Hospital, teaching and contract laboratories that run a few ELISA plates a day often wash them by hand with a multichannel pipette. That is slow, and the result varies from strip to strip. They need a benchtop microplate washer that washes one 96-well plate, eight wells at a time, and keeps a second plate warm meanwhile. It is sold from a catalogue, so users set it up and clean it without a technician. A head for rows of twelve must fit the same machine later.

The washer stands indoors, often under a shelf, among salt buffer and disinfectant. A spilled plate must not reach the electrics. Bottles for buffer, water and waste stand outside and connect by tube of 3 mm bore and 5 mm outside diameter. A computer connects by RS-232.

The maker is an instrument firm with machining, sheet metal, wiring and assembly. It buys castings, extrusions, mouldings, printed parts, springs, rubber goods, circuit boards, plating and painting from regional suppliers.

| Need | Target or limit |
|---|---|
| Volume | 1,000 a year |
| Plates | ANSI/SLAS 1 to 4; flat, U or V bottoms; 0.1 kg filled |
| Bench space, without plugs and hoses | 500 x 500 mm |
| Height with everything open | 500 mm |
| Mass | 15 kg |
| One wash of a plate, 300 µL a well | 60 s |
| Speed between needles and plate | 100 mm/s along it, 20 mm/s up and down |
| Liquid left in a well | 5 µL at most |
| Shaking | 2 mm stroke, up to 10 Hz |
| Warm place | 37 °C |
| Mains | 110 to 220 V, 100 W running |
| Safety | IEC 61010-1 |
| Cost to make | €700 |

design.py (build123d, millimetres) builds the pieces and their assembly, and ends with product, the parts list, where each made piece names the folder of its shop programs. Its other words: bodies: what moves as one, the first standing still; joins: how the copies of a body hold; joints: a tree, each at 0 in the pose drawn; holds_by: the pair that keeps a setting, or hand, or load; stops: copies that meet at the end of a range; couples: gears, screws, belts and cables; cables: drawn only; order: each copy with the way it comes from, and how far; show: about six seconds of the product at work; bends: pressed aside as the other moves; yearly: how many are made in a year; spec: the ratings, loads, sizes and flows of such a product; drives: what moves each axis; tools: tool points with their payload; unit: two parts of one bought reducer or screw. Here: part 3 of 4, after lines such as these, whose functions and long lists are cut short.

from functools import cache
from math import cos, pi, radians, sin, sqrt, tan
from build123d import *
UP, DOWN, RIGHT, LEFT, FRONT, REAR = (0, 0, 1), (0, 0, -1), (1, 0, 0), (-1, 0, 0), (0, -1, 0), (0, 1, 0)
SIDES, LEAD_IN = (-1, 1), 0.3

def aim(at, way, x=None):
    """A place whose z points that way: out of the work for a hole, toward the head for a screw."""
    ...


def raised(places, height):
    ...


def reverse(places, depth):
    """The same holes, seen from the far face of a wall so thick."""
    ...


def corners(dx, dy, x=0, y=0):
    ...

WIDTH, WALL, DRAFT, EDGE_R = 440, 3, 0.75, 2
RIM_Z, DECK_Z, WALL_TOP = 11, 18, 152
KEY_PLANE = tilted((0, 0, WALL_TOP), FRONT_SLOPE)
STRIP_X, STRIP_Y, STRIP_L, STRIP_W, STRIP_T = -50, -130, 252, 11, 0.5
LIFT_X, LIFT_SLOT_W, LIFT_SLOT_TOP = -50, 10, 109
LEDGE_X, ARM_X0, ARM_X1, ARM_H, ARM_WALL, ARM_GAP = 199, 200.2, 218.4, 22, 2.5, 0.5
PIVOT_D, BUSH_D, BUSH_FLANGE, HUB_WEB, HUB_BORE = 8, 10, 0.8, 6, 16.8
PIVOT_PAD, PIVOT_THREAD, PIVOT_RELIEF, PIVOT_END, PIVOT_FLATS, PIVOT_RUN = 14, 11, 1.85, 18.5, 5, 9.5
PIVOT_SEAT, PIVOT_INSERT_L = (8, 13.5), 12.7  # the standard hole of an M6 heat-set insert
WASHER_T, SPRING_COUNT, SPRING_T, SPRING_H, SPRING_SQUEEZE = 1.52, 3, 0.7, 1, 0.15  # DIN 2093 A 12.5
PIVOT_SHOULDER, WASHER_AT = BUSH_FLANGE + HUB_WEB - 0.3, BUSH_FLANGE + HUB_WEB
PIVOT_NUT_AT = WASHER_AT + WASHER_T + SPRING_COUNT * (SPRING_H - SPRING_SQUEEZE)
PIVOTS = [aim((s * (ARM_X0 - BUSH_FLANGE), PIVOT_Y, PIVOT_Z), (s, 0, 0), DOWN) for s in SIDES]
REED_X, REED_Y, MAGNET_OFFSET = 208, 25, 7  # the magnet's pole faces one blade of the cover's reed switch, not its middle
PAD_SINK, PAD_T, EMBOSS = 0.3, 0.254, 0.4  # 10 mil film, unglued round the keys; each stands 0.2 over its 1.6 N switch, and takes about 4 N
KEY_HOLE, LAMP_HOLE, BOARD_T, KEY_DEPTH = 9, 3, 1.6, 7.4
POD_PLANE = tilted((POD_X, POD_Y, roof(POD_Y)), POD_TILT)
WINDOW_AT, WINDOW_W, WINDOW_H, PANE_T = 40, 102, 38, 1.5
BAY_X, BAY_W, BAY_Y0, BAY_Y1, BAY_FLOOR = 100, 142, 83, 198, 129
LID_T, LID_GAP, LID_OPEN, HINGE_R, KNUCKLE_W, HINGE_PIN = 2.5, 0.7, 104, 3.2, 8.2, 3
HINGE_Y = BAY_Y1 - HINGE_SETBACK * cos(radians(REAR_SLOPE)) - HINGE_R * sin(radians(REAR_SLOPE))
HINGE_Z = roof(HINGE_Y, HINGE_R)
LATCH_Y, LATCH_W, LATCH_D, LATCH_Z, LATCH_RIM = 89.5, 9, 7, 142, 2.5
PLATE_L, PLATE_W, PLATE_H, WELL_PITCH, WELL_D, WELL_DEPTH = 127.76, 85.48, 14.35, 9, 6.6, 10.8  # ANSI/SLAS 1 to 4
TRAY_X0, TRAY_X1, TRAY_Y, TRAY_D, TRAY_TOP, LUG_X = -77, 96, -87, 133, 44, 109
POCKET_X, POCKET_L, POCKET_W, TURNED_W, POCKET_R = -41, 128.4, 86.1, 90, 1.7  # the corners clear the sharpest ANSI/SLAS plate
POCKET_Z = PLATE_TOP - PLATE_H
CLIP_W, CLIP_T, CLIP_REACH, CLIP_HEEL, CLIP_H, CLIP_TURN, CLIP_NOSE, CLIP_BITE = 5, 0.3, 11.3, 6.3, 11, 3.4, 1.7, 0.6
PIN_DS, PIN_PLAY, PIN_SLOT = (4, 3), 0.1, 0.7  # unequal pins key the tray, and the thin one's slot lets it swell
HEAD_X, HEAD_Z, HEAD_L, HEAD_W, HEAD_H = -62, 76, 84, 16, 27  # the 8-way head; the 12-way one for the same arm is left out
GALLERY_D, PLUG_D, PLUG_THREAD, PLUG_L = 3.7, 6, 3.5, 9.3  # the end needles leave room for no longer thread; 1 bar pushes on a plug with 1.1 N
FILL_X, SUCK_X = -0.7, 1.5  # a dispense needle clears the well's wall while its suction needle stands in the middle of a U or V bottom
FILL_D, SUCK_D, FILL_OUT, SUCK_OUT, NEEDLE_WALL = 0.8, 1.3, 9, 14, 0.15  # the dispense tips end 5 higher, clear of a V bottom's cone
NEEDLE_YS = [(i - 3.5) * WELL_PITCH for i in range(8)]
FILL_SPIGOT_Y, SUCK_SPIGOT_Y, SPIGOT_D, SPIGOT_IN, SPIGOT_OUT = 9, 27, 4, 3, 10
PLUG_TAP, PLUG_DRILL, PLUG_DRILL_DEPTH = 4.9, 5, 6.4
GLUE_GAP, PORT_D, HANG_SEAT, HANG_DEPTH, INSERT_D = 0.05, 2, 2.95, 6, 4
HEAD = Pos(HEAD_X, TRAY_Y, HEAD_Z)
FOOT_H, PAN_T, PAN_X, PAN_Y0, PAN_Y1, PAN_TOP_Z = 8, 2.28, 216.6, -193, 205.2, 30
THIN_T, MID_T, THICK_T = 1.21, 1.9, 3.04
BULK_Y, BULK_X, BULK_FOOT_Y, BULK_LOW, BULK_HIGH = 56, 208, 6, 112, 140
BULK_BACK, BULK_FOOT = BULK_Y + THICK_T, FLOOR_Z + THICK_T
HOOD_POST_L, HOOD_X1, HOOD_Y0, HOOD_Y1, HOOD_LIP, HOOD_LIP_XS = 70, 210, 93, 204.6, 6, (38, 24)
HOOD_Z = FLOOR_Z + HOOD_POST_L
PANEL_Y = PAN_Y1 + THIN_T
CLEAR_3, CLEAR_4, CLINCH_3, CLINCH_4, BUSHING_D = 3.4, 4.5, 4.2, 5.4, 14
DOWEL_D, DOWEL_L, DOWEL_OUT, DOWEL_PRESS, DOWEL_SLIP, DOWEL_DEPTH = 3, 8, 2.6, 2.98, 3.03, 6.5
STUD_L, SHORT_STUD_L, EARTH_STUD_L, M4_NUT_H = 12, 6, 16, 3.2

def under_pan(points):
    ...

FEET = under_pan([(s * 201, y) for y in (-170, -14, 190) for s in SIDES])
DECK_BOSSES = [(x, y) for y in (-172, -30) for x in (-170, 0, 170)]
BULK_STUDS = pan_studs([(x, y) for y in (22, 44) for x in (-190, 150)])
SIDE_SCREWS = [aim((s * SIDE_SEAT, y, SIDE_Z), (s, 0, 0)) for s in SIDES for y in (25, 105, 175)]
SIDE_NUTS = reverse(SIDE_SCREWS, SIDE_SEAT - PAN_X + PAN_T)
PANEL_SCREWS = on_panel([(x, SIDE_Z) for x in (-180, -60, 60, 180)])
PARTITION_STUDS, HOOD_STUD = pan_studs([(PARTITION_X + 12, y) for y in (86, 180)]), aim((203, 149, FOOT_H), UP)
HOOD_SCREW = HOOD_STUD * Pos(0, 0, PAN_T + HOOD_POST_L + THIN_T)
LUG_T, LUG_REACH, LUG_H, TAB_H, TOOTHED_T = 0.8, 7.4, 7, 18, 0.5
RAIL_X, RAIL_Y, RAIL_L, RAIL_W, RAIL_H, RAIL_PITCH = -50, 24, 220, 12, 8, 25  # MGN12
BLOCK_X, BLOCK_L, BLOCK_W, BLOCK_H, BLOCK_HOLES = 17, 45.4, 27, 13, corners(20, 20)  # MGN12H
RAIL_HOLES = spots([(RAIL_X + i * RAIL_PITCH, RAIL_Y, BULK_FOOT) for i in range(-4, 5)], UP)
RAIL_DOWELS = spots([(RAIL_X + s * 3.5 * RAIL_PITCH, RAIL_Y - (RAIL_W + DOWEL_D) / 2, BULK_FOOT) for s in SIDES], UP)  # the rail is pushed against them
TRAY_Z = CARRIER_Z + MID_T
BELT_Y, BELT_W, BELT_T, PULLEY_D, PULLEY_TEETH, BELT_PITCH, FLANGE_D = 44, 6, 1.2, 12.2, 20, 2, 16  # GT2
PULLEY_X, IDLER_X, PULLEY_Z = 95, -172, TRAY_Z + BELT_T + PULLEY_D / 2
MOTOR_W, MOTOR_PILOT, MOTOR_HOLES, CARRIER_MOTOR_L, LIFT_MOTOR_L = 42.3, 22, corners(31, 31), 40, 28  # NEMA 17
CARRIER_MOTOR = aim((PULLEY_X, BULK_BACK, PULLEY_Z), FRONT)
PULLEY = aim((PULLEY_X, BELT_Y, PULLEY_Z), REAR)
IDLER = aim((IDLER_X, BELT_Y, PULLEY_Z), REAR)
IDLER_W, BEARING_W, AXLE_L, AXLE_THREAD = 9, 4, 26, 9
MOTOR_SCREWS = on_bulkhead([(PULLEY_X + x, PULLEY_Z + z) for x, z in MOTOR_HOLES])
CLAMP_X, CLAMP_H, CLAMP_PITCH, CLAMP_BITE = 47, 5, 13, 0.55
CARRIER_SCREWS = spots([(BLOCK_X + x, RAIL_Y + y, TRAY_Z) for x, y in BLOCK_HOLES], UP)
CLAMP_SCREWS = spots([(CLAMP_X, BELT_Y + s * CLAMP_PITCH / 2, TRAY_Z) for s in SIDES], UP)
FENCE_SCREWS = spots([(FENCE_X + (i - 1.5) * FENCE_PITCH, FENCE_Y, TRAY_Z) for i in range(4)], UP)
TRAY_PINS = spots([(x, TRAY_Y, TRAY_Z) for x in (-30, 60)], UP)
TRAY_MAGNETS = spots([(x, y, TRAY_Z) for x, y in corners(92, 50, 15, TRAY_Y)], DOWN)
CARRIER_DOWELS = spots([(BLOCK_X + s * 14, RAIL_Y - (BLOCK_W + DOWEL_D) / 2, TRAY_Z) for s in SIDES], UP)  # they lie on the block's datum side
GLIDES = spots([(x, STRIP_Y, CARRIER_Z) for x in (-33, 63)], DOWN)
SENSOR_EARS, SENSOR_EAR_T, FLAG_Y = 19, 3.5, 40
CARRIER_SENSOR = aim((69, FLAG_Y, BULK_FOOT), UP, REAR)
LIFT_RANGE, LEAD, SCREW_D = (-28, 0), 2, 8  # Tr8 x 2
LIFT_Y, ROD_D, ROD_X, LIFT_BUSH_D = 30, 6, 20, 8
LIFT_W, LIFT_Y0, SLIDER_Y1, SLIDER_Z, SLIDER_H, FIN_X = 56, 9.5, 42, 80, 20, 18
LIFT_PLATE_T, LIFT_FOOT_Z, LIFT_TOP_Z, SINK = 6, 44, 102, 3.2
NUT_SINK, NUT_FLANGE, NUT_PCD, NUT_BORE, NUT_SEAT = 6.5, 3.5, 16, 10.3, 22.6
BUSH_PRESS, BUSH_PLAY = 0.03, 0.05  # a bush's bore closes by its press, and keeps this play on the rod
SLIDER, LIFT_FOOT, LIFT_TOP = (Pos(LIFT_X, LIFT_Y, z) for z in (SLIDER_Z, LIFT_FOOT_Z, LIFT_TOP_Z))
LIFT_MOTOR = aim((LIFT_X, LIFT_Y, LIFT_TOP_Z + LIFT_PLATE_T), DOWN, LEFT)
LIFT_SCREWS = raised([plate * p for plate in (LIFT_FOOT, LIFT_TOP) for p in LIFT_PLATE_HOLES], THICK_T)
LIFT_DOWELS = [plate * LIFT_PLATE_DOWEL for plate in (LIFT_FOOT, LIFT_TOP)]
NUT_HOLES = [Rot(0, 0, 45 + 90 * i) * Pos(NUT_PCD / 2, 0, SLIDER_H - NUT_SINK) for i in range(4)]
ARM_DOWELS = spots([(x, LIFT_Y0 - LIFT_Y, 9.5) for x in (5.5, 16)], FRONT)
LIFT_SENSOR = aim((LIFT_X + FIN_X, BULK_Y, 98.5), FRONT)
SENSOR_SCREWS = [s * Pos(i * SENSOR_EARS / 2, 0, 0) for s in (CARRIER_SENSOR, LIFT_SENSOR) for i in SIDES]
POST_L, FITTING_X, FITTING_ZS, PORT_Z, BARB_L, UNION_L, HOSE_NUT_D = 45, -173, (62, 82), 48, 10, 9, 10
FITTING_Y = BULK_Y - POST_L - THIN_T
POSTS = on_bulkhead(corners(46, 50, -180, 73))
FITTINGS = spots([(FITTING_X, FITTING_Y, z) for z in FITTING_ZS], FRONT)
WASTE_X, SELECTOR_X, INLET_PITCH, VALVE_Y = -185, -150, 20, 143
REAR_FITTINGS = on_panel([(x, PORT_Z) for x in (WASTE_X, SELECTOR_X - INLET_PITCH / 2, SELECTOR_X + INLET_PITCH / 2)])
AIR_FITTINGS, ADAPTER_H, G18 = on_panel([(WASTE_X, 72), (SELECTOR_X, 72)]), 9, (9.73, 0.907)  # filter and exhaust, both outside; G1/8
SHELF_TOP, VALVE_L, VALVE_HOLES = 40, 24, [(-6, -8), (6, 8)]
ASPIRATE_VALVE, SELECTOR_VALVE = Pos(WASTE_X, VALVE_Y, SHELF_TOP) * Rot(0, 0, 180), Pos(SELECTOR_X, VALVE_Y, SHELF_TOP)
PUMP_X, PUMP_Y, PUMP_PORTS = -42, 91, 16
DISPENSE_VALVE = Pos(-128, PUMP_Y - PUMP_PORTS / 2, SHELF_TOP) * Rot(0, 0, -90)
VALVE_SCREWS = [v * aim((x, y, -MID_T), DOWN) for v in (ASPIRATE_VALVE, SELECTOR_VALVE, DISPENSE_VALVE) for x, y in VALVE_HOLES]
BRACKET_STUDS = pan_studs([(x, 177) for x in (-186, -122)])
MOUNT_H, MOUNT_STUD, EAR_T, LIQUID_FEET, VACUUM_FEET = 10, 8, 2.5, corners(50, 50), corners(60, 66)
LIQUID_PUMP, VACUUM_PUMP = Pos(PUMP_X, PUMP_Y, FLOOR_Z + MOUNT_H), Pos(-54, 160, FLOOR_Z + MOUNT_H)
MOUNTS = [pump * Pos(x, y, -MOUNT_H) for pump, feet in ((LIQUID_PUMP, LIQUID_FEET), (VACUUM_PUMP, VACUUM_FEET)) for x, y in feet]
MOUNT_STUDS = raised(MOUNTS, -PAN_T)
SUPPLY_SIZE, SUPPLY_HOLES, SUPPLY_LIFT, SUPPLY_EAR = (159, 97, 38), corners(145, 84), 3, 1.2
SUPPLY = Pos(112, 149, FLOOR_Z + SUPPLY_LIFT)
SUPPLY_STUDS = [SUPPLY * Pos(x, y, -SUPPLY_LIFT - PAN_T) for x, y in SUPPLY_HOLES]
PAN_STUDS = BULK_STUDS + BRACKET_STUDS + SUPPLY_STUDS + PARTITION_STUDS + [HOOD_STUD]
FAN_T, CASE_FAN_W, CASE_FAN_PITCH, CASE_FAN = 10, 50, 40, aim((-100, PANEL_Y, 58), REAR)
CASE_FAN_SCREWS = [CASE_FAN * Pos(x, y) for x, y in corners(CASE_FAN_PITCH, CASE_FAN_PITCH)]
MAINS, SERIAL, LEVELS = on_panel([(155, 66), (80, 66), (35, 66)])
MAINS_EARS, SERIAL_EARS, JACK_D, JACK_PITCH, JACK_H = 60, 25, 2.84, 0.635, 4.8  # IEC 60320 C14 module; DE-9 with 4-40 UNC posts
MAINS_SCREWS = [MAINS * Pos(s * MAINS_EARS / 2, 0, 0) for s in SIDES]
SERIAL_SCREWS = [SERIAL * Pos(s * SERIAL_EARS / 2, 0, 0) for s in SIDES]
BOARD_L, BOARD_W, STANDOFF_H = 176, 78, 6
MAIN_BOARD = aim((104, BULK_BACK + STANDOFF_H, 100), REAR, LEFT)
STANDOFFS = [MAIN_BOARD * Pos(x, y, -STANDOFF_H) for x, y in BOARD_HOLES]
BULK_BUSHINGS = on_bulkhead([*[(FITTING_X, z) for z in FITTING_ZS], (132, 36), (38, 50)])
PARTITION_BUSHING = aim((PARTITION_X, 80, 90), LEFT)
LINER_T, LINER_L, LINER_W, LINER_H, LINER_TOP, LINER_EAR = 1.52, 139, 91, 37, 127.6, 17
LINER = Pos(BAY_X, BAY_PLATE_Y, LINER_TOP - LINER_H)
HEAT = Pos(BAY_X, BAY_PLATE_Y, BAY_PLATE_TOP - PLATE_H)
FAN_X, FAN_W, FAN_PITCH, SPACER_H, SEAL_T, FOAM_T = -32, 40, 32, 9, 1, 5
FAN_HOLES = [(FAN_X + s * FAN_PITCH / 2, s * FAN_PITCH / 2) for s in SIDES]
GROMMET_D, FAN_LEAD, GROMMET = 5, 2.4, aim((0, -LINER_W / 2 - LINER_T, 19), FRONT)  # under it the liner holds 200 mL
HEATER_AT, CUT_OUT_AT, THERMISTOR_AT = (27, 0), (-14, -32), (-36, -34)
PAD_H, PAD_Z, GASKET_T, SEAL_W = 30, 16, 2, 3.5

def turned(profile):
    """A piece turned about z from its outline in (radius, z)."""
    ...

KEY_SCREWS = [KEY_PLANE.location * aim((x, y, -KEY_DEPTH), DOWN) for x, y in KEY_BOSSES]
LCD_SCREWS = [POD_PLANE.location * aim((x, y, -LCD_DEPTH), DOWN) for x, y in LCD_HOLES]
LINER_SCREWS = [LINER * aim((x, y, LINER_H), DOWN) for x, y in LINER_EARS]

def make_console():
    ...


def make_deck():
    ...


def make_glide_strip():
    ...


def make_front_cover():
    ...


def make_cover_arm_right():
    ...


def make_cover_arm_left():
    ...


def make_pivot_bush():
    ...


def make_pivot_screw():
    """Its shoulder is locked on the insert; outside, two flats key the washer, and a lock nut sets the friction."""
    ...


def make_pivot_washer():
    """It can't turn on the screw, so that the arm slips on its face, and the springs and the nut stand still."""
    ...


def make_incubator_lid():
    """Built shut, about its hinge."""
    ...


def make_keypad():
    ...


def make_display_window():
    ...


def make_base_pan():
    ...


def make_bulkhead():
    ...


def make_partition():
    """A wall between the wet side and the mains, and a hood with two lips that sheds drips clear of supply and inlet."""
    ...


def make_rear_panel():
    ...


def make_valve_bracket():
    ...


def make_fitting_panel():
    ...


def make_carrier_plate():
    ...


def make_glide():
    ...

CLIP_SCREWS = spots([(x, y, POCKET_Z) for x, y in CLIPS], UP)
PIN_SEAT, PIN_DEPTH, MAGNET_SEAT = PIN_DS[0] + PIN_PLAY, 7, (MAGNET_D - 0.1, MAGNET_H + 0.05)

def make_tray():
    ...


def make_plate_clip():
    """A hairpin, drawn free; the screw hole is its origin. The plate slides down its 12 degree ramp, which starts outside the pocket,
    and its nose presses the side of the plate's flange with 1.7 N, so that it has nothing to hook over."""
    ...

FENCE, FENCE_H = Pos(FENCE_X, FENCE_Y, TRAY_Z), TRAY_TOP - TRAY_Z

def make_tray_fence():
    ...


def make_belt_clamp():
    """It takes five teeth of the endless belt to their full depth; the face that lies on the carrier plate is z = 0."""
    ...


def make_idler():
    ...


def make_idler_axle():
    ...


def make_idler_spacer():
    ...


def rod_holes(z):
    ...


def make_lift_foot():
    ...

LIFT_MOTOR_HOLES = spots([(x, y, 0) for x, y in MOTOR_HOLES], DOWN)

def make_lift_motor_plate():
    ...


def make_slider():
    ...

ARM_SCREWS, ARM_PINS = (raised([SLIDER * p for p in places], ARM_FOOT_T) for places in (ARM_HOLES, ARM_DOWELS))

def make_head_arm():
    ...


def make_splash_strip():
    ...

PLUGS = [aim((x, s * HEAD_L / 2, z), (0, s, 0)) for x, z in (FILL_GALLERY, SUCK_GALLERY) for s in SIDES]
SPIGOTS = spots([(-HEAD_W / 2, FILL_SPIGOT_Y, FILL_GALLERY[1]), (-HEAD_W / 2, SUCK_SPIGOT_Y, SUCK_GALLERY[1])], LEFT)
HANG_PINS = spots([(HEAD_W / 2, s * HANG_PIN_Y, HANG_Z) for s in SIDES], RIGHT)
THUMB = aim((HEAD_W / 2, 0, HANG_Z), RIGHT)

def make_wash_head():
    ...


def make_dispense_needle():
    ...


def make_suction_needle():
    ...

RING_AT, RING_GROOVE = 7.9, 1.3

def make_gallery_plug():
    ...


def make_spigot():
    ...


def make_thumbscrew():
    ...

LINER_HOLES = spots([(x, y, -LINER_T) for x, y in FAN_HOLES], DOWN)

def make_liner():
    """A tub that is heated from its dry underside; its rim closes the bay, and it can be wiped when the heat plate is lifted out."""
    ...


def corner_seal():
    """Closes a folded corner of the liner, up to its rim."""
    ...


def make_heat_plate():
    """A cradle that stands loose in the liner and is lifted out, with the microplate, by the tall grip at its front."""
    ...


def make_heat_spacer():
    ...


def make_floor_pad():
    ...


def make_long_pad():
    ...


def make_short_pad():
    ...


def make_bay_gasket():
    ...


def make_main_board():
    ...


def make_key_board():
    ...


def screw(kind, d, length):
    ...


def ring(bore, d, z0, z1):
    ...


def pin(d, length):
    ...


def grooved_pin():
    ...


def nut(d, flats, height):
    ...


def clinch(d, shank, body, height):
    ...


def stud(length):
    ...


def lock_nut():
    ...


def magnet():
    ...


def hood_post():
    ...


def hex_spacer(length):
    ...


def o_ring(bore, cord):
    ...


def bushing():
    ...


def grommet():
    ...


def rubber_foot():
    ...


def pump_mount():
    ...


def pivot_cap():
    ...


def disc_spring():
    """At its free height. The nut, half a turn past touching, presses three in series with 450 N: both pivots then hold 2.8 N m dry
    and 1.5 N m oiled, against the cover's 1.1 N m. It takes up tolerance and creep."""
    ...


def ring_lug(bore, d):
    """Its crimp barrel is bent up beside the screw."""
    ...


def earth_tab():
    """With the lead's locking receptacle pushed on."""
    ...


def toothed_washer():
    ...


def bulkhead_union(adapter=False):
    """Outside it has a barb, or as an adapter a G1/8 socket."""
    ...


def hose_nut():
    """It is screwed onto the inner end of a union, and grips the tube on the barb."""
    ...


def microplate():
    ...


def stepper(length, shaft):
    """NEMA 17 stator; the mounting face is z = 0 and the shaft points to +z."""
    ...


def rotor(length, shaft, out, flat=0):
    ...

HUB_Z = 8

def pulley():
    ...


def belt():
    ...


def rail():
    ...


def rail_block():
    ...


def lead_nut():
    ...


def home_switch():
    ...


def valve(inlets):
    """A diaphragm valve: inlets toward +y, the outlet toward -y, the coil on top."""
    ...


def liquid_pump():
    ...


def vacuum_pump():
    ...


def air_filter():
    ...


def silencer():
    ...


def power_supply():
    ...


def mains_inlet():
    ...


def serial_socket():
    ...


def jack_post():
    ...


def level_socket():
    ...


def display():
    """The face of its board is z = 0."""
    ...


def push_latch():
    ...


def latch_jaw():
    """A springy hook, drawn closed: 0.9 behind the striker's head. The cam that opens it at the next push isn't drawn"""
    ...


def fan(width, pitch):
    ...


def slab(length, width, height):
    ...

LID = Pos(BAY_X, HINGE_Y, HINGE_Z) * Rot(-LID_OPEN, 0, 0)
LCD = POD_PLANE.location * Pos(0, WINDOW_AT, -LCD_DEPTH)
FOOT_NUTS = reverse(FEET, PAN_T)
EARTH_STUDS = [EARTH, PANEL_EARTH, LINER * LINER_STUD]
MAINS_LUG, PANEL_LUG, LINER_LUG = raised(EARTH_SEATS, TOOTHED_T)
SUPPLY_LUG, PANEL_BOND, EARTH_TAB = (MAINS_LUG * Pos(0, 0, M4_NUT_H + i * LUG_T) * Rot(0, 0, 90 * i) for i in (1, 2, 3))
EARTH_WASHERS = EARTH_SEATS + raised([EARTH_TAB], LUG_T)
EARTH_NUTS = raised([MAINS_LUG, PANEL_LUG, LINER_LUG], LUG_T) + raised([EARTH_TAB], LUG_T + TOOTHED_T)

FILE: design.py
PAN_NUTS = [*raised(BULK_STUDS, PAN_T + THICK_T), *raised(BRACKET_STUDS, PAN_T + MID_T), *raised(MOUNTS, MOUNT_H + EAR_T),
            *raised(SUPPLY_STUDS, PAN_T + SUPPLY_LIFT + SUPPLY_EAR), *raised(PARTITION_STUDS, PAN_T + THIN_T)]
PANEL_NUTS = reverse(PANEL_SCREWS, THIN_T + PAN_T)
UNIONS = FITTINGS + REAR_FITTINGS
DOWELS = [*raised(RAIL_DOWELS + LIFT_DOWELS + [SLIDER * p for p in ARM_DOWELS], DOWEL_OUT - DOWEL_L), *raised(CARRIER_DOWELS, -DOWEL_L)]
BEARINGS = [IDLER * Pos(0, 0, i * BEARING_W - IDLER_W / 2) for i in range(2)]
IDLER_NUT = aim((IDLER_X, BULK_BACK, PULLEY_Z), REAR)
PULLEY_SCREW = aim((PULLEY_X, BELT_Y + HUB_Z, PULLEY_Z + 6), UP)
BUFFERS = raised([RAIL_HOLES[0], RAIL_HOLES[-1]], RAIL_H)
BUSHINGS = [*BULK_BUSHINGS, PARTITION_BUSHING]
HEATER, CUT_OUT, THERMISTOR = (LINER * aim((x, y, -LINER_T), DOWN) for x, y in (HEATER_AT, CUT_OUT_AT, THERMISTOR_AT))
FAN_SPACERS, FAN_SEALS = [LINER * Pos(x, y) for x, y in FAN_HOLES], [LINER * p for p in LINER_HOLES]
SEALS = [LINER * Pos(x, y) * Rot(0, 0, turn) for (x, y), turn in zip(corners(LINER_L, LINER_W), (180, 270, 90, 0))]
LONG_PADS = [LINER * aim((0, s * (LINER_W / 2 + LINER_T), PAD_Z), (0, s, 0), (-s, 0, 0)) for s in SIDES]
SHORT_PADS = [LINER * aim((s * (LINER_L / 2 + LINER_T), 0, PAD_Z), (s, 0, 0)) for s in SIDES]
REED = KEY_PLANE.location * aim((REED_X, REED_Y, -ARM_H - ARM_GAP - WALL), DOWN, REAR)
MAGNET = KEY_PLANE.location * Pos(REED_X, REED_Y + MAGNET_OFFSET, ARM_WALL - ARM_H + 0.17)
SPRINGS = [pivot * Pos(0, 0, PIVOT_NUT_AT - SPRING_COUNT * (SPRING_H - SPRING_SQUEEZE / 2) + (i + i % 2) * SPRING_H) * Rot(180 * i, 0, 0)
           for i in range(SPRING_COUNT) for pivot in PIVOTS]
LATCH = Pos(BAY_X, LATCH_Y, LATCH_Z)
HINGE_PINS = [aim((BAY_X + s * (BAY_W / 2 - LID_GAP - KNUCKLE_W), HINGE_Y, HINGE_Z), (s, 0, 0)) for s in SIDES]


def each(places, piece):
    return [place * piece for place in places]


if __name__ == "__main__":
    plate, sensor, wash_valve = microplate(), home_switch(), valve([0])
    m3_clinch, m4_clinch, m3_insert = clinch(3, CLINCH_3, 6.3, 1.5), clinch(4, CLINCH_4, 7.9, 2), ring(3, 4, -5, 0)
    assembly = Compound(children=[
        make_base_pan(),  # Base pan-1
        *each(FOOT_NUTS + SIDE_NUTS + PANEL_NUTS, m4_clinch),  # Clinch nut
        *each(FEET, rubber_foot()),  # Foot
        *each(raised(FEET, 3.5), screw("ISO7045", 4, 8)),  # Foot screw
        *each(EARTH_STUDS, stud(EARTH_STUD_L)),  # Earth stud
        *each(EARTH_WASHERS, toothed_washer()),  # Earth washer
        *each([MAINS_LUG, SUPPLY_LUG, PANEL_BOND, PANEL_LUG, LINER_LUG], ring_lug(4.3, 8)),  # Earth lug
        EARTH_TAB * earth_tab(),  # Earth tab-1
        *each(EARTH_NUTS, nut(4, 7, M4_NUT_H)),  # Earth nut
        *each(PAN_STUDS, stud(STUD_L)),  # Pan stud
        *each(MOUNT_STUDS, stud(SHORT_STUD_L)),  # Mount stud
        *each(PAN_NUTS, nut(4, 7, M4_NUT_H)),  # Pan nut
        make_deck(),  # Deck-1
        *each(raised(under_pan(DECK_BOSSES), -PAN_T), m3_insert),  # Deck insert
        *each(under_pan(DECK_BOSSES), screw("ISO7045", 3, 6)),  # Deck screw
        Pos(STRIP_X, STRIP_Y, DECK_Z) * make_glide_strip(),  # Glide strip-1
        make_bulkhead(),  # Bulkhead-1
        *each(DOWELS, pin(DOWEL_D, DOWEL_L)),  # Dowel
        *each(BUSHINGS, bushing()),  # Bushing
        Pos(RAIL_X, RAIL_Y, BULK_FOOT) * rail(),  # Rail-1
        Pos(BLOCK_X, RAIL_Y, BULK_FOOT) * rail_block(),  # Rail block-1
        *each(raised(RAIL_HOLES[1:-1], RAIL_H - 4.5), screw("ISO4762", 3, 8)),  # Rail screw
        *each(BUFFERS, ring(3.2, 12, 0, 3)),  # Buffer
        *each(raised(BUFFERS, 3), ring(3.2, 7, 0, 0.5)),  # Buffer washer
        *each(raised(BUFFERS, 3.5), screw("ISO7045", 3, 16)),  # Buffer screw
        CARRIER_MOTOR * stepper(CARRIER_MOTOR_L, 5),  # Carrier motor-1
        CARRIER_MOTOR * rotor(CARRIER_MOTOR_L, 5, 20, 15),  # Carrier rotor-1
        *each(MOTOR_SCREWS + [LIFT_TOP * p for p in raised(LIFT_MOTOR_HOLES, -SINK)], screw("ISO4762", 3, 6)),  # Motor screw
        PULLEY * pulley(),  # Pulley-1
        PULLEY_SCREW * turned([(0, -4), (1.15, -4), (1.5, -3.64), (1.5, 0), (0.8, 0), (0.8, -1.5), (0, -1.5)]),  # Pulley screw-1
        IDLER * make_idler(),  # Idler-1
        *each(BEARINGS, ring(4, 5.6, 0, BEARING_W)),  # Bearing inner ring
        *each(BEARINGS, ring(5.7, 9, 0, BEARING_W)),  # Bearing outer ring
        aim((IDLER_X, BELT_Y - IDLER_W / 2, PULLEY_Z), FRONT) * make_idler_axle(),  # Idler axle-1
        aim((IDLER_X, BULK_Y, PULLEY_Z), FRONT) * make_idler_spacer(),  # Idler spacer-1
        IDLER_NUT * ring(4.3, 9, 0, 0.8),  # Idler washer-1
        IDLER_NUT * Pos(0, 0, 0.8) * nut(4, 7, 5),  # Idler nut-1
        aim(((PULLEY_X + IDLER_X) / 2, BELT_Y, PULLEY_Z), FRONT) * belt(),  # Belt-1
        *each([CARRIER_SENSOR, LIFT_SENSOR], sensor),  # Home switch
        *each(raised(SENSOR_SCREWS, SENSOR_EAR_T), screw("ISO7045", 3, 8)),  # Switch screw
        make_carrier_plate(),  # Carrier plate-1
        *each(reverse(CLAMP_SCREWS + FENCE_SCREWS, MID_T), m3_clinch),  # Carrier nut
        *each(CARRIER_SCREWS, screw("ISO4762", 3, 5)),  # Carrier screw
        aim((CLAMP_X, BELT_Y, TRAY_Z), UP) * make_belt_clamp(),  # Belt clamp-1
        *each(raised(CLAMP_SCREWS, CLAMP_H), screw("ISO4762", 3, 10)),  # Clamp screw
        *each(GLIDES, make_glide()),  # Glide
        TRAY_PINS[0] * Pos(0, 0, -MID_T) * pin(PIN_DS[0], DOWEL_L),  # Tray key pin-1
        TRAY_PINS[1] * Pos(0, 0, -MID_T) * pin(PIN_DS[1], DOWEL_L),  # Tray pin-1
        FENCE * make_tray_fence(),  # Tray fence-1
        *each(raised(FENCE_SCREWS, FENCE_H - SINK), screw("ISO4762", 3, 16)),  # Fence screw
        make_tray(),  # Tray-1
        *each(raised(TRAY_MAGNETS, -MAGNET_SEAT[1]), magnet()),  # Tray magnet
        *each(CLIP_SCREWS, make_plate_clip()),  # Plate clip
        *each(raised(CLIP_SCREWS, CLIP_T), screw("ISO7045", 2.5, 6)),  # Clip screw
        Pos(POCKET_X + PLATE_L / 2, TRAY_Y, POCKET_Z) * plate,  # Microplate-1
        HEAT * plate,  # Microplate-2
        LIFT_FOOT * make_lift_foot(),  # Lift foot-1
        LIFT_TOP * make_lift_motor_plate(),  # Lift motor plate-1
        *each(LIFT_SCREWS, screw("ISO4762", 3, 10)),  # Lift screw
        *each([LIFT_FOOT * p for p in rod_holes(0)], pin(ROD_D, LIFT_TOP_Z + LIFT_PLATE_T - LIFT_FOOT_Z - 1)),  # Lift rod
        SLIDER * make_slider(),  # Slider-1
        *each([SLIDER * p for p in rod_holes(0)], ring(ROD_D + BUSH_PLAY + BUSH_PRESS, LIFT_BUSH_D + BUSH_PRESS, 0, SLIDER_H)),  # Lift bush
        LIFT_MOTOR * stepper(LIFT_MOTOR_L, SCREW_D),  # Lift motor-1
        LIFT_MOTOR * rotor(LIFT_MOTOR_L, SCREW_D, 56),  # Lead screw-1
        SLIDER * Pos(0, 0, SLIDER_H - NUT_SINK) * lead_nut(),  # Lead nut-1
        *each([SLIDER * p for p in raised(NUT_HOLES, NUT_FLANGE)], screw("ISO7045", 3, 8)),  # Nut screw
        make_head_arm(),  # Head arm-1
        make_splash_strip(),  # Splash strip-1
        *each(ARM_SCREWS, screw("ISO7380", 3, 8)),  # Arm screw

        HEAD * make_wash_head(),  # Wash head-1
        *each([HEAD * Pos(FILL_X, y, -FILL_OUT) for y in NEEDLE_YS], make_dispense_needle()),  # Dispense needle
        *each([HEAD * Pos(SUCK_X, y, -SUCK_OUT) for y in NEEDLE_YS], make_suction_needle()),  # Suction needle
        *each([HEAD * p for p in PLUGS], make_gallery_plug()),  # Gallery plug
        *each([HEAD * p for p in raised(PLUGS, -RING_AT)], o_ring(2, 1)),  # Plug ring
        *each([HEAD * p for p in SPIGOTS], make_spigot()),  # Spigot
        *each([HEAD * p for p in raised(HANG_PINS, -HANG_DEPTH)], grooved_pin()),  # Head pin
        HEAD * THUMB * m3_insert,  # Head insert-1
        HEAD * THUMB * make_thumbscrew(),  # Thumbscrew-1
        *each(POSTS, hex_spacer(POST_L)),  # Panel post
        make_fitting_panel(),  # Fitting panel-1
        *each(raised(POSTS, POST_L + THIN_T), screw("ISO7045", 3, 5)),  # Post screw
        *each(UNIONS, bulkhead_union()),  # Union
        *each(AIR_FITTINGS, bulkhead_union(adapter=True)),  # Air adapter
        *each(reverse(UNIONS + AIR_FITTINGS, THIN_T), nut(6, 10, 3.2)),  # Union nut
        *each(reverse(UNIONS + AIR_FITTINGS, UNION_L), hose_nut()),  # Hose nut
        make_valve_bracket(),  # Valve bracket-1
        *each([ASPIRATE_VALVE, DISPENSE_VALVE], wash_valve),  # Shut-off valve
        SELECTOR_VALVE * valve([s * INLET_PITCH / 2 for s in SIDES]),  # Selector valve-1
        *each(VALVE_SCREWS, screw("ISO7045", 3, 6)),  # Valve screw
        *each(MOUNTS, pump_mount()),  # Pump mount
        LIQUID_PUMP * liquid_pump(),  # Liquid pump-1
        VACUUM_PUMP * vacuum_pump(),  # Vacuum pump-1
        AIR_FITTINGS[0] * Pos(0, 0, ADAPTER_H) * air_filter(),  # Air filter-1
        AIR_FITTINGS[1] * Pos(0, 0, ADAPTER_H) * silencer(),  # Silencer-1
        make_partition(),  # Partition-1
        HOOD_STUD * Pos(0, 0, PAN_T) * hood_post(),  # Hood post-1
        HOOD_SCREW * screw("ISO7380", 4, 6),  # Chassis screw-1
        *each(raised(SUPPLY_STUDS, PAN_T), ring(4.3, 8, 0, SUPPLY_LIFT)),  # Supply spacer
        SUPPLY * power_supply(),  # Power supply-1
        make_rear_panel(),  # Rear panel-1
        *each(PANEL_SCREWS, screw("ISO7380", 4, 6)),  # Panel screw
        CASE_FAN * Pos(0, 0, -THIN_T - FAN_T) * fan(CASE_FAN_W, CASE_FAN_PITCH),  # Case fan-1
        *each(CASE_FAN_SCREWS, screw("ISO7045", 3, 16)),  # Case fan screw
        MAINS * mains_inlet(),  # Mains inlet-1
        *each(reverse(MAINS_SCREWS, THIN_T), m3_clinch),  # Inlet nut
        *each(raised(MAINS_SCREWS, 3), screw("ISO7045", 3, 6)),  # Inlet screw
        SERIAL * serial_socket(),  # Serial socket-1
        *each(SERIAL_SCREWS, jack_post()),  # Jack post
        LEVELS * level_socket(),  # Level socket-1
        *each(reverse([LEVELS], THIN_T), nut(12, 15, 3)),  # Level nut
        *each(STANDOFFS, hex_spacer(STANDOFF_H)),  # Standoff
        MAIN_BOARD * make_main_board(),  # Main board-1
        *each(raised(STANDOFFS, STANDOFF_H + BOARD_T), screw("ISO7045", 3, 5)),  # Board screw
        make_console(),  # Console-1
        *each(SIDE_SCREWS, screw("ISO7380", 4, 8)),  # Console screw
        KEY_PLANE.location * Pos(0, 0, -PAD_SINK) * make_keypad(),  # Keypad-1
        KEY_PLANE.location * Pos(0, 0, -KEY_DEPTH - BOARD_T) * make_key_board(),  # Key board-1
        *each(raised(KEY_SCREWS, BOARD_T), screw("TAPPING", 2.2, 6.5)),  # Key board screw
        POD_PLANE.location * Pos(0, WINDOW_AT, -WALL - PANE_T) * make_display_window(),  # Display window-1
        LCD * display(),  # Display-1
        *each(raised(LCD_SCREWS, BOARD_T), screw("TAPPING", 2.9, 9.5)),  # Display screw
        LATCH * push_latch(),  # Latch-1
        *each([LATCH, LATCH * Rot(0, 0, 180)], latch_jaw()),  # Latch jaw
        LID * make_incubator_lid(),  # Incubator lid-1
        *each(HINGE_PINS, grooved_pin()),  # Lid pin
        LINER * make_liner(),  # Liner-1
        *each(SEALS, corner_seal()),  # Corner seal
        *each(LINER_SCREWS, m3_insert),  # Liner insert
        *each(raised(LINER_SCREWS, LINER_T), screw("ISO7045", 3, 6)),  # Liner screw
        LINER * Pos(0, 0, LINER_H) * make_bay_gasket(),  # Bay gasket-1
        HEAT * make_heat_plate(),  # Heat plate-1
        *each(FAN_SPACERS, make_heat_spacer()),  # Heat spacer
        LINER * Pos(FAN_X, 0, SPACER_H) * fan(FAN_W, FAN_PITCH),  # Fan-1
        *each(FAN_SEALS, ring(3.1, 6.5, 0, SEAL_T)),  # Fan seal
        *each(raised(FAN_SEALS, SEAL_T), screw("ISO7045", 3, 25)),  # Fan screw
        *each(raised(FAN_SPACERS, SPACER_H + FAN_T) + reverse(CASE_FAN_SCREWS, THIN_T + FAN_T), nut(3, 5.5, 2.4)),  # Fan nut
        LINER * GROMMET * grommet(),  # Grommet-1
        HEATER * slab(58, 70, 0.4),  # Heater-1
        CUT_OUT * slab(20, 8, 4),  # Thermal cut-out-1
        THERMISTOR * slab(12, 4, 3),  # Thermistor-1
        LINER * Pos(0, 0, -LINER_T - FOAM_T) * make_floor_pad(),  # Floor pad-1
        *each(LONG_PADS, make_long_pad()),  # Long pad
        *each(SHORT_PADS, make_short_pad()),  # Short pad
        REED * slab(23, 6, 6),  # Cover switch-1
        make_front_cover(),  # Front cover-1
        make_cover_arm_left(),  # Cover arm left-1
        make_cover_arm_right(),  # Cover arm right-1
        MAGNET * magnet(),  # Cover magnet-1
        *each(PIVOTS, ring(6, PIVOT_SEAT[0], -PIVOT_INSERT_L, 0)),  # Pivot insert
        *each(PIVOTS, make_pivot_bush()),  # Pivot bush
        *each(raised(PIVOTS, WASHER_AT), make_pivot_washer()),  # Pivot washer
        *each(SPRINGS, disc_spring()),  # Disc spring
        *each(PIVOTS, make_pivot_screw()),  # Pivot screw
        *each(raised(PIVOTS, PIVOT_NUT_AT), lock_nut()),  # Pivot nut
        *each(raised(PIVOTS, ARM_X1 - ARM_X0 + BUSH_FLANGE), pivot_cap()),  # Pivot cap
    ])


# ================================================================ the product
WHITE, BLACK = "#dfe6e6 plastic", "black plastic"


def made(name, material, finish, **more):
    return {name: {"folder": name.lower().replace(" ", "_"), "material": material, "finish": finish, **more}}


def unit(name, bought, material, finish, grams, **more):
    return {name: {"bought": bought, "material": material, "finish": finish, "grams": grams, **more}}


def thread(male, d, pitch, place, z0, z1):
    return {"male": male, "d": d, "pitch": pitch, "from": list((place * Pos(0, 0, z0)).position), "to": list((place * Pos(0, 0, z1)).position)}


def tapped(d, pitch, points, z0, z1):
    return [thread(False, d, pitch, Pos(x, y), z0, z1) for x, y in points]


def copies(name, count=1, first=1):
    return [f"{name}-{i}" for i in range(first, first + count)]


def put(name, way=UP, travel=40, count=1, first=1):
    return {"put": copies(name, count, first), "from": list(way), "travel": travel}


def fit(name, places, travel=25, first=1):
    """The steps for copies that go in along their own axes, one step for each direction."""
    ways = {}
    for copy, place in zip(copies(name, len(places), first), places):
        ways.setdefault(tuple(round(v, 5) + 0 for v in place.z_axis.direction), []).append(copy)
    return [{"put": names, "from": list(way), "travel": travel} for way, names in ways.items()]


def group(name, steps, way, travel):
    return [{"group": name, "steps": steps}, {"put": [f"@{name}"], "from": list(way), "travel": travel}]


def joined(name, count, to, how, first=1):
    return [[copy, to, how] for copy in copies(name, count, first)]


def cable(d, finish, *through):
    """Points are (place, direction), on the frame unless a body is named first."""
    return {"d": d, "finish": finish, "through": [[*(() if len(p) == 3 else ("frame",)), *p] for p in through]}


def hose(*through):
    return cable(5, "#eef2f0 plastic", *through)


LIFT_UNIT = "NEMA 17 lead screw stepper 28 mm, 1 A, 0.15 N m, with Tr8 x 2 screw and acetal nut"
CARRIER_UNIT = "NEMA 17 stepper motor 40 mm, 1.2 A, 0.4 N m"
RAIL_UNIT = "MGN12H profile rail guide, 220 long"
LATCH_UNIT = "push-push latch for an arrow-headed striker"
# Screws are stainless A2, but for the brass clip screws and the blackened steel fence screws; the O-rings are EPDM.
# Screws on the carrier, lift, motors, pulley and pivots, and the nuts and mounts on the pan's studs, are set with thread locker.
STANDARD = {
    "Clinch nut": "CLINCH M4", "Inlet nut": "CLINCH M3", "Carrier nut": "CLINCH M3", "Foot screw": "ISO7045 M4x8", "Earth stud": "STUD M4x16", "Earth nut": "ISO4032 M4",
    "Deck insert": "INSERT M3x5", "Liner insert": "INSERT M3x5", "Head insert": "INSERT M3x5", "Pivot nut": "ISO7040 M6",
    "Pan stud": "STUD M4x12", "Mount stud": "STUD M4x6", "Pan nut": "ISO4032 M4", "Dowel": "ISO2338 3x8", "Tray key pin": "ISO2338 4x8",
    "Deck screw": "ISO7045 M3x6", "Chassis screw": "ISO7380 M4x6", "Panel screw": "ISO7380 M4x6", "Console screw": "ISO7380 M4x8",
    "Rail screw": "ISO4762 M3x8", "Buffer washer": "ISO7089 M3", "Buffer screw": "ISO7045 M3x16", "Motor screw": "ISO4762 M3x6",
    "Pulley screw": "ISO4026 M3x4", "Bearing inner ring": "BEARING 684", "Bearing outer ring": "BEARING 684", "Idler washer": "ISO7089 M4",
    "Idler nut": "ISO10511 M4", "Switch screw": "ISO7045 M3x8", "Carrier screw": "ISO4762 M3x5", "Clamp screw": "ISO4762 M3x10",
    "Tray pin": "ISO2338 3x8", "Fence screw": "ISO4762 M3x16", "Clip screw": "ISO7045 M2.5x6", "Lift screw": "ISO4762 M3x10",
    "Nut screw": "ISO7045 M3x8", "Arm screw": "ISO7380 M3x8", "Plug ring": "ORING 2x1",
    "Post screw": "ISO7045 M3x5", "Union nut": "ISO4035 M6", "Valve screw": "ISO7045 M3x6",
    "Inlet screw": "ISO7045 M3x6", "Board screw": "ISO7045 M3x5", "Key board screw": "TAPPING 2.2x6.5",
    "Display screw": "TAPPING 2.9x9.5", "Liner screw": "ISO7045 M3x6", "Case fan screw": "ISO7045 M3x16",
    "Fan screw": "ISO7045 M3x25", "Fan nut": "ISO4032 M3", "Cover magnet": "MAGNET 6x3", "Tray magnet": "MAGNET 6x3"}

pieces = {
    **made("Console", "ABS V0", WHITE), **made("Deck", "ABS", WHITE), **made("Incubator lid", "ABS", WHITE),
    **made("Cover arm left", "ABS", WHITE), **made("Cover arm right", "ABS", WHITE), **made("Front cover", "acrylic", "#0b0b10 plastic"),
    **made("Keypad", "PC", "#6c7a84 plastic"), **made("Display window", "acrylic", "clear"), **made("Glide strip", "PET", "#c9cdc8 plastic"),
    **made("Pivot bush", "acetal (POM)", WHITE), **made("Pivot washer", "stainless steel 304", "stainless steel"),
    **made("Pivot screw", "stainless steel 303", "stainless steel",
           threads=[thread(True, 6, 1, Pos(), -PIVOT_RELIEF, -PIVOT_THREAD), thread(True, 6, 1, Pos(), PIVOT_RUN, PIVOT_END)]),
    **made("Base pan", "steel DC01", "black paint"), **made("Bulkhead", "mild steel S235", "zinc steel"),
    **made("Partition", "galvanised steel DX51D", "zinc steel"), **made("Rear panel", "steel DC01", "light grey paint"),
    **made("Valve bracket", "stainless steel 304", "stainless steel"), **made("Fitting panel", "stainless steel 304", "stainless steel"),
    **made("Carrier plate", "stainless steel 430", "stainless steel"),  # magnetic: the tray's four magnets hold on it with about 18 N
    **made("Glide", "acetal (POM)", WHITE),
    **made("Tray", "acetal (POM)", "#eef1ef plastic"), **made("Tray fence", "acetal (POM)", "#eef1ef plastic"),
    **made("Plate clip", "stainless spring steel 301", "stainless steel", flexible=True),
    **made("Belt clamp", "aluminium 6061-T6", "aluminium"), **made("Idler", "aluminium 6061-T6", "aluminium"),
    **made("Idler axle", "stainless steel 303", "stainless steel", threads=[thread(True, 4, 0.7, Pos(), AXLE_THREAD - AXLE_L, -AXLE_L)]),
    **made("Idler spacer", "aluminium 6061-T6", "aluminium"), **made("Lift foot", "aluminium 6061-T6", "aluminium"),
    **made("Lift motor plate", "aluminium 6061-T6", "aluminium"), **made("Slider", "aluminium 6061-T6", "aluminium"),
    **made("Head arm", "stainless steel 304", "stainless steel"), **made("Splash strip", "PET", BLACK),
    **made("Wash head", "PVC", "#eef1ef plastic", threads=[thread(False, PLUG_D, 1, p, 0, -PLUG_TAP) for p in PLUGS]),
    **made("Dispense needle", "stainless steel 316", "stainless steel"), **made("Suction needle", "stainless steel 316", "stainless steel"),
    **made("Gallery plug", "acetal (POM)", BLACK, threads=[thread(True, PLUG_D, 1, Pos(), 0, -PLUG_THREAD)]),
    **made("Spigot", "stainless steel 316", "stainless steel"),
    **made("Thumbscrew", "stainless steel 303", "stainless steel", threads=[thread(True, 3, 0.5, Pos(), -1.1, -5)]),
    **made("Liner", "aluminium 5052-H32", "black anodised"), **made("Heat plate", "aluminium 5052-H32", "black anodised"),
    **made("Heat spacer", "stainless steel 303", "stainless steel"),
    # pads of closed-cell polyethylene foam, gasket of silicone foam
    **made("Floor pad", "foam", "dark grey foam"), **made("Long pad", "foam", "dark grey foam"),
    **made("Short pad", "foam", "dark grey foam"), **made("Bay gasket", "foam", "black foam"),
    **made("Main board", "FR4", "green plastic"), **made("Key board", "FR4", "green plastic"),
    **{name: {"bought": size} for name, size in STANDARD.items()},
    "Carrier nut": {"bought": STANDARD["Carrier nut"], "material": "hardened stainless steel A286", "finish": "stainless steel"},  # type SP, made for stainless sheet
    "Fence screw": {"bought": STANDARD["Fence screw"], "finish": "blackened steel"},
    "Clip screw": {"bought": STANDARD["Clip screw"], "finish": "brass"},
    **unit("Foot", "rubber foot 20 x 8 with moulded-in washer", "rubber", "black rubber", 4),
    **unit("Earth lug", "crimp ring lug M4, angled", "copper", "tin", 0.7), **unit("Earth tab", "6.3 mm earth tab M4, angled, with locking receptacle", "brass", "tin", 1.5),
    **unit("Earth washer", "toothed lock washer DIN 6798 A 4.3", "spring steel", "zinc steel", 0.1),
    **unit("Bushing", "nylon cable bushing for a 14 mm hole", "PA6", BLACK, 0.5),
    **unit("Grommet", "silicone sealing grommet for a 5 mm hole and a 2.4 mm lead", "silicone", "black rubber", 0.1),
    **unit("Fan seal", "bonded sealing washer M3, stainless with EPDM", "stainless steel 304", "stainless steel", 0.2),
    **unit("Supply spacer", "round spacer 4.3 x 8 x 3", "brass", "nickel", 0.9),
    **unit("Hood post", "hexagon spacer M4 x 70, female and female", "steel", "zinc steel", 21,
           threads=[thread(False, 4, 0.7, Pos(), 0, STUD_L), thread(False, 4, 0.7, Pos(), HOOD_POST_L, HOOD_POST_L - STUD_L)]),
    **unit("Pivot insert", "heat-set threaded insert M6 x 12.7 for an 8.0 hole, 8.7 over its knurl", "brass", "brass", 2.8,
           threads=[thread(False, 6, 1, Pos(), 0, -PIVOT_INSERT_L)]),
    **unit("Rail", RAIL_UNIT, "stainless steel 420", "stainless steel", 143),
    **unit("Rail block", RAIL_UNIT, "stainless steel 420", "stainless steel", 54, threads=tapped(3, 0.5, BLOCK_HOLES, BLOCK_H, BLOCK_H - 3.5)),
    **unit("Buffer", "rubber buffer ring 12 x 3", "rubber", "black rubber", 0.4),
    **unit("Carrier motor", CARRIER_UNIT, "steel", "black paint", 230, threads=tapped(3, 0.5, MOTOR_HOLES, 0, -4.5)),
    **unit("Carrier rotor", CARRIER_UNIT, "steel", "steel", 60),
    **unit("Pulley", "GT2 timing pulley, 20 teeth, 5 mm bore", "aluminium", "aluminium", 6,
           threads=[thread(False, 3, 0.5, aim((0, -FLANGE_D / 2, HUB_Z), FRONT), 0, -5.5)]),
    **unit("Belt", "endless GT2 timing belt, 6 wide, 574 long", "rubber", "black rubber", 6),
    **unit("Home switch", "slotted optical switch 5 V, 3.1 mm gap, with leads", "PC", BLACK, 2),
    **unit("Microplate", "96-well microplate, ANSI/SLAS", "PS", "#d5d9e8 plastic", 55, prop=True),
    **unit("Lift rod", "hardened and ground stainless shaft 6 h6 x 63", "stainless steel 420", "stainless steel", 14),
    **unit("Lift bush", "polymer plain bearing 6 x 8 x 20, bore E10 when pressed into an H7 seat", "acetal (POM)", "#d8c878 plastic", 0.6),
    **unit("Lift motor", LIFT_UNIT, "steel", "black paint", 140, threads=tapped(3, 0.5, MOTOR_HOLES, 0, -4.5)),
    **unit("Lead screw", LIFT_UNIT, "stainless steel 304", "stainless steel", 55),
    **unit("Lead nut", LIFT_UNIT, "acetal (POM)", BLACK, 2),
    **unit("Panel post", "hexagon spacer M3 x 45, male and female", "brass", "nickel", 9,
           threads=[thread(True, 3, 0.5, Pos(), 0, -4), thread(False, 3, 0.5, Pos(), POST_L, POST_L - 5)]),
    **unit("Standoff", "hexagon spacer M3 x 6, male and female", "brass", "brass", 1.2,
           threads=[thread(True, 3, 0.5, Pos(), 0, -4), thread(False, 3, 0.5, Pos(), STANDOFF_H, STANDOFF_H - 5)]),
    **unit("Union", "bulkhead hose union M6 for 3 x 5 tube, with clamping nut", "PP", "white plastic", 1.1, threads=[thread(True, 6, 1, Pos(), 0, -UNION_L)]),
    **unit("Air adapter", "bulkhead adapter M6, G1/8 female to 3 x 5 tube", "PP", "white plastic", 1.2,
           threads=[thread(True, 6, 1, Pos(), 0, -UNION_L), thread(False, *G18, Pos(), ADAPTER_H, 2)]),
    **unit("Hose nut", "clamping nut M6 for 3 x 5 tube", "PP", "white plastic", 0.7, threads=[thread(False, 6, 1, Pos(), -4, 0)]),
    **unit("Shut-off valve", "2/2 diaphragm solenoid valve 24 V 4 W, normally closed", "PPS-GF40", BLACK, 110, threads=tapped(3, 0.5, VALVE_HOLES, 0, 5)),
    **unit("Selector valve", "3/2 diaphragm solenoid valve 24 V 4 W", "PPS-GF40", BLACK, 125, threads=tapped(3, 0.5, VALVE_HOLES, 0, 5)),
    **unit("Pump mount", "anti-vibration mount 12 x 10, M4 male and female", "rubber NR", "black rubber", 4,
           threads=[thread(False, 4, 0.7, Pos(), 0, 4.5), thread(True, 4, 0.7, Pos(), MOUNT_H, MOUNT_H + MOUNT_STUD)]),
    **unit("Liquid pump", "diaphragm liquid pump 24 V 6 W, 0.6 L/min, with 1 bar relief valve", "PP", "dark grey plastic", 260),
    **unit("Vacuum pump", "diaphragm vacuum pump 24 V 18 W, 12 L/min, -60 kPa", "aluminium", "aluminium", 950),
    **unit("Air filter", "hydrophobic PTFE air filter, G1/8 to barb", "PP", "white plastic", 8, threads=[thread(True, *G18, Pos(), 0, -6)]),
    **unit("Silencer", "porous plastic silencer G1/8", "HDPE", "white plastic", 2, threads=[thread(True, *G18, Pos(), 0, -6)]),
    **unit("Power supply", "enclosed power supply 88-264 V AC to 24 V 4.5 A 108 W, with terminal cover", "aluminium", "aluminium", 600),
    **unit("Mains inlet", "IEC C14 mains inlet 250 V with two-pole switch and 5 x 20 fuse T2A", "PA6 V0", BLACK, 35),
    **unit("Serial socket", "DE-9 socket for RS-232", "steel", "nickel", 8,
           threads=tapped(JACK_D, JACK_PITCH, [(s * SERIAL_EARS / 2, 0) for s in SIDES], -THIN_T, -THIN_T - 4)),
    **unit("Jack post", "D-sub jack post 4-40 UNC, male and female", "brass", "nickel", 0.8,
           threads=[thread(True, JACK_D, JACK_PITCH, Pos(), 0, -JACK_H), thread(False, JACK_D, JACK_PITCH, Pos(), JACK_H, JACK_H - 4)]),
    **unit("Level socket", "GX12 four-pin socket for the bottles' level switches", "zinc", "nickel", 8, threads=[thread(True, 12, 1, Pos(), 0, -8)]),
    **unit("Level nut", "panel nut M12 x 1", "brass", "nickel", 2, threads=[thread(False, 12, 1, Pos(), 0, 3)]),
    **unit("Display", "LCD module 192 x 64, 5 V, yellow-green backlight", "glass", "#8fc412 plastic", 95),
    **unit("Latch", LATCH_UNIT, "acetal (POM)", BLACK, 1.3), **unit("Latch jaw", LATCH_UNIT, "acetal (POM)", BLACK, 0.1, flexible=True),
    **unit("Fan", "fan 40 x 10, 24 V 1 W, potted to IP68", "PBT-GF30", BLACK, 16), **unit("Case fan", "fan 50 x 10, 24 V 1.2 W, 18 m3/h", "PBT-GF30", BLACK, 20),
    **unit("Heater", "self-adhesive foil heater 24 V 30 W", "polyimide", "#c8781e plastic", 3),
    **unit("Corner seal", "bead of neutral-cure silicone sealant", "silicone", "black rubber", 0.8),
    **{name: {"bought": "grooved pin ISO 8741 3 x 12", "material": "stainless steel 303", "finish": "stainless steel", "grams": 0.7} for name in ("Lid pin", "Head pin")},
    **unit("Thermal cut-out", "bimetal thermal cut-out 60 C 5 A", "steel", "nickel", 2),
    **unit("Thermistor", "NTC thermistor probe 10 k", "copper", "nickel", 1),
    **unit("Cover switch", "reed switch in a case, with leads", "ABS", "white plastic", 2),
    **unit("Disc spring", "disc spring DIN 2093 A 12.5, 12.5 x 6.2 x 0.7, free height 1", "stainless spring steel 301", "stainless steel", 0.5, flexible=True),
    **unit("Pivot cap", "soft finishing plug for a 17 mm hole", "TPE", WHITE, 0.4)}

# Sockets along the lower edge of the main board, by their x in the product
SOCKET_Y, SOCKET_Z = MAIN_BOARD.position.Y + BOARD_T + 7, 67
SOCKETS = {"fluidics": 34, "lift motor": 58, "lift home": 72, "levels": 86, "serial": 100, "carrier motor": 114, "carrier home": 128,
           "incubator": 146, "cover": 162, "power": 176}
VACUUM_SOCKET = (30, 108)  # x and z
RIBBON_Z, RIBBON_OUT, KEY_HEADER = 130, 140, (-42, 76)  # the ribbons' plugs go in from above
RIBBONS = {"keys": 45, "display": 80}


def socket(name, shift=0):
    return (SOCKETS[name] + shift, SOCKET_Y, SOCKET_Z), REAR


def incubator_pin(number):
    return socket("incubator", 2.5 * (3.5 - number))  # JST XH, six pins


def through_partition(i, r=3.5):
    """The i-th of six places round the bore of the partition's bushing."""
    at = PARTITION_BUSHING.position
    y, z = at.Y + r * cos(i * pi / 3), at.Z + r * sin(i * pi / 3)
    return ((at.X + 8, y, z), LEFT), ((at.X - 5, y, z), LEFT)


def under_liner(x, end):
    """Up in front of the hood, over its lip, and back along the liner's underside to y = end."""
    z = LINER.position.Z - LINER_T - 0.9
    return ((x + 14, HOOD_Y0 - 9, HOOD_Z + 3), (-1, 0, 0.25)), ((x, HOOD_Y0 + 1, z), REAR), ((x, end, z), REAR)


def barrel(lug, way, height=LUG_H):
    """The mouth of a lug's barrel; way is 1 where the wire leaves it, -1 where it arrives."""
    return tuple((lug * Pos(LUG_REACH, 0, height)).position), tuple(lug.z_axis.direction * way)


def valve_top(place):
    return tuple((place * Pos(0, 0, 54)).position), DOWN


UNION_IN, UNION_OUT, REAR_IN = FITTING_Y + UNION_L + BARB_L, FITTING_Y - 3 - BARB_L, PANEL_Y - UNION_L - BARB_L
VALVE_REAR, VALVE_FRONT, SPIGOT_X = VALVE_Y + VALVE_L / 2 + BARB_L, VALVE_Y - VALVE_L / 2 - BARB_L, HEAD_X - HEAD_W / 2 - SPIGOT_OUT
PUMP_IN, PUMP_OUT = PUMP_Y + PUMP_PORTS / 2, PUMP_Y - PUMP_PORTS / 2
INLET_BACK, TERMINAL_X, TERMINAL_Z = PANEL_Y - 26, 184.5, SUPPLY.position.Z + 20
WIRE, EARTH_WIRE, RIBBON = "black rubber", "green plastic", "grey plastic"

# Rails:
#   110/220 V AC, 1 A: C14 inlet, fuse T2A and two-pole switch -> supply. The incoming earth goes first onto the base pan's stud, under its own nut;
#   a second nut holds the bonds to supply and rear panel, and through a plug to the liner.
#   24 V, 4.5 A: supply -> main board J1 -> six fuses: converter 0.5 A, heater and its fan 2 A, each stepper driver 1.5 A, vacuum pump 1.5 A slow,
#   liquid pump, valves and case fan 1.25 A. Running load 3.5 A, 97 W from the mains; 4.3 A while the vacuum pump starts.
#   5 V, 0.6 A: step-down converter on the main board -> controller, memory, RS-232, display, key board, home switches.
# Carrier motor 1.2 A: driver A1, J2. Lift motor 1 A: driver A2, J3. Neither has a brake or an encoder; home switches on J4 and J5.
# J6: liquid pump 0.25 A, pulsed down to 0.5 mL/s a needle; selector, dispense and aspirate valves 0.17 A each; case fan 0.05 A, always on.
#   Without power the dispense and aspirate valves are shut, and the selector stands on water.
# J14: vacuum pump 0.75 A. It is ramped up, held to 1.5 A by its shunt and cut off if it stalls; before a start the aspirate valve vents the bottle.
# J7: heater 1.25 A through the 60 C cut-out, fan 0.04 A, thermistor. J8: level switches. J9: RS-232.
# J10: cover switch; with the cover open it puts both drivers to sleep by wire, unless a set-up key is held. Both axes then home before the next wash.
# J11: key board; its pause key puts both drivers to sleep by wire, and the controller then keeps them off. J12: display. The mains switch cuts everything.
# A lead of several cores is one cable here. Ties, and 150 mm of folded slack in each lead to the console, aren't drawn
# The bottles for buffer, water and waste stand outside, with their hoses and level switches; the paths end at the rear unions
cables = [
    cable(2, "brown plastic", ((170, INLET_BACK, 72), FRONT), ((TERMINAL_X, 158, 54), DOWN), ((TERMINAL_X, 158, TERMINAL_Z), DOWN)),
    cable(2, "blue plastic", ((172, INLET_BACK, 60), FRONT), ((TERMINAL_X, 168, 48), DOWN), ((TERMINAL_X, 168, TERMINAL_Z), DOWN)),
    cable(2, EARTH_WIRE, ((150, INLET_BACK, 66), FRONT), ((180, 108, 60), (0.3, -1, -0.2)), barrel(MAINS_LUG, -1)),
    cable(2, EARTH_WIRE, barrel(SUPPLY_LUG, 1), ((183, 96, 52), (0.4, 0.3, 1)), ((190, 126, 60), REAR), ((TERMINAL_X, 148, TERMINAL_Z), DOWN)),
    cable(2, EARTH_WIRE, barrel(PANEL_BOND, 1), ((171, 97, 56), (0.2, 0.6, 1)), ((194, 130, 70), (0.2, 1, 0)), ((195, 170, 64), REAR), barrel(PANEL_LUG, -1)),
    cable(2, EARTH_WIRE, barrel(LINER_LUG, 1), ((182, 112, 98), FRONT), ((188, 86, 88), (0, -0.4, -1)), barrel(EARTH_TAB, -1, TAB_H)),
    cable(3.5, "red plastic", socket("power"), ((180, 102, SOCKET_Z), REAR), ((TERMINAL_X, 125, 46), DOWN), ((TERMINAL_X, 125, TERMINAL_Z), DOWN)),
    cable(3, WIRE, socket("carrier motor"), ((112, 90, 72), (-0.4, 1, 0.5)), ((102, 97, 74), (-1, 0, -0.3)), ((PULLEY_X, 95, PULLEY_Z + 25.2), DOWN)),
    cable(3, WIRE, socket("lift motor"), ((44, 87, 76), (-1, 0, 0.5)), *through_partition(2), ((-24, 76, 112), (-0.4, -0.1, 1)), ((LIFT_X, 55.2, 132), FRONT)),
    cable(2, WIRE, socket("carrier home"), ((130, 90, 51), DOWN), ((132, 70, 36), FRONT), ((132, 52, 36), FRONT), ((115, 36, 22), LEFT), ((72.1, 36, 19), LEFT)),
    cable(2, WIRE, socket("lift home"), ((55, 88, 57), LEFT), ((38, 68, 50), FRONT), ((38, 52, 50), FRONT), ((18, 42, 58), (-1, 0, 0.6)),
          ((-20, 49, 80), (-0.6, 0, 1)), ((LIFT_X + FIN_X + 4, 49, 95.4), UP)),
    cable(3, WIRE, socket("levels"), ((LEVELS.position.X, PANEL_Y - 12, LEVELS.position.Z), REAR)),
    cable(3, WIRE, socket("serial"), ((84, 110, 72), (-0.2, 1, 0)), ((SERIAL.position.X, PAN_Y1 - 10, SERIAL.position.Z), REAR)),
    cable(2, WIRE, socket("cover"), ((180, 86, 78), (1, 0, 0.7)), ((204, 76, 112), (0.2, -1, 0.8)), (tuple((REED * Pos(11.5, 0, 3)).position), FRONT)),
    cable(1.2, RIBBON, ((RIBBONS["keys"], SOCKET_Y + 2, RIBBON_OUT), LEFT), ((10, 72, 136), (-1, 0, -0.5)), ((-24, 76, 124), LEFT),
          (tuple(KEY_PLANE.from_local_coords((*KEY_HEADER, -KEY_DEPTH - BOARD_T - 9))), UP)),
    cable(1.2, RIBBON, ((RIBBONS["display"], SOCKET_Y + 2, RIBBON_OUT), LEFT), ((45, 72, 149), LEFT), ((2, 82, 134), (-0.6, 1, -0.5)), ((-60, 140, 125), (-1, 0.8, 0.3)),
          (tuple((LCD * Pos(0, 29.5, -BOARD_T - 7)).position), tuple(POD_PLANE.z_dir))),
    cable(2.4, WIRE, socket("fluidics", 5), *through_partition(4), ((-16, PUMP_Y, LIQUID_PUMP.position.Z + 40), DOWN)),
    cable(2.4, WIRE, ((VACUUM_SOCKET[0], SOCKET_Y + 4, VACUUM_SOCKET[1]), REAR), ((26, 88, 99), (-0.6, 0, -1)), *through_partition(1),
          ((-40, 112, 84), (-1, 0.9, -0.2)), ((-62, 143.7, 66.2), (-0.2, 1, -1))),
    cable(FAN_LEAD, WIRE, socket("fluidics", 10), *through_partition(0, 0), ((-100, 128, 100), (-0.4, 1, 0)), ((-108, 186, 98), REAR),
          (tuple((CASE_FAN * Pos(-8, -CASE_FAN_W / 2, -THIN_T - FAN_T / 2)).position), DOWN)),
    cable(2.4, WIRE, socket("fluidics", -5), *through_partition(3), ((-100, 81, 112), LEFT), valve_top(DISPENSE_VALVE)),
    cable(2.4, WIRE, socket("fluidics"), *through_partition(5), ((-120, 122, 114), (-1, 0.5, 0)), valve_top(SELECTOR_VALVE)),
    cable(2.4, WIRE, socket("fluidics", -10), *through_partition(0), ((-150, 118, 118), (-1, 0.4, 0)), valve_top(ASPIRATE_VALVE)),
    cable(1.6, "red plastic", incubator_pin(1), *under_liner(80, 108)),
    cable(1.6, "red plastic", ((92, 108, 87), FRONT), ((99, 101, 87.4), RIGHT), ((106, 109.5, 88.2), REAR)),
    cable(1.6, "red plastic", incubator_pin(2), *under_liner(114, 109.5)),
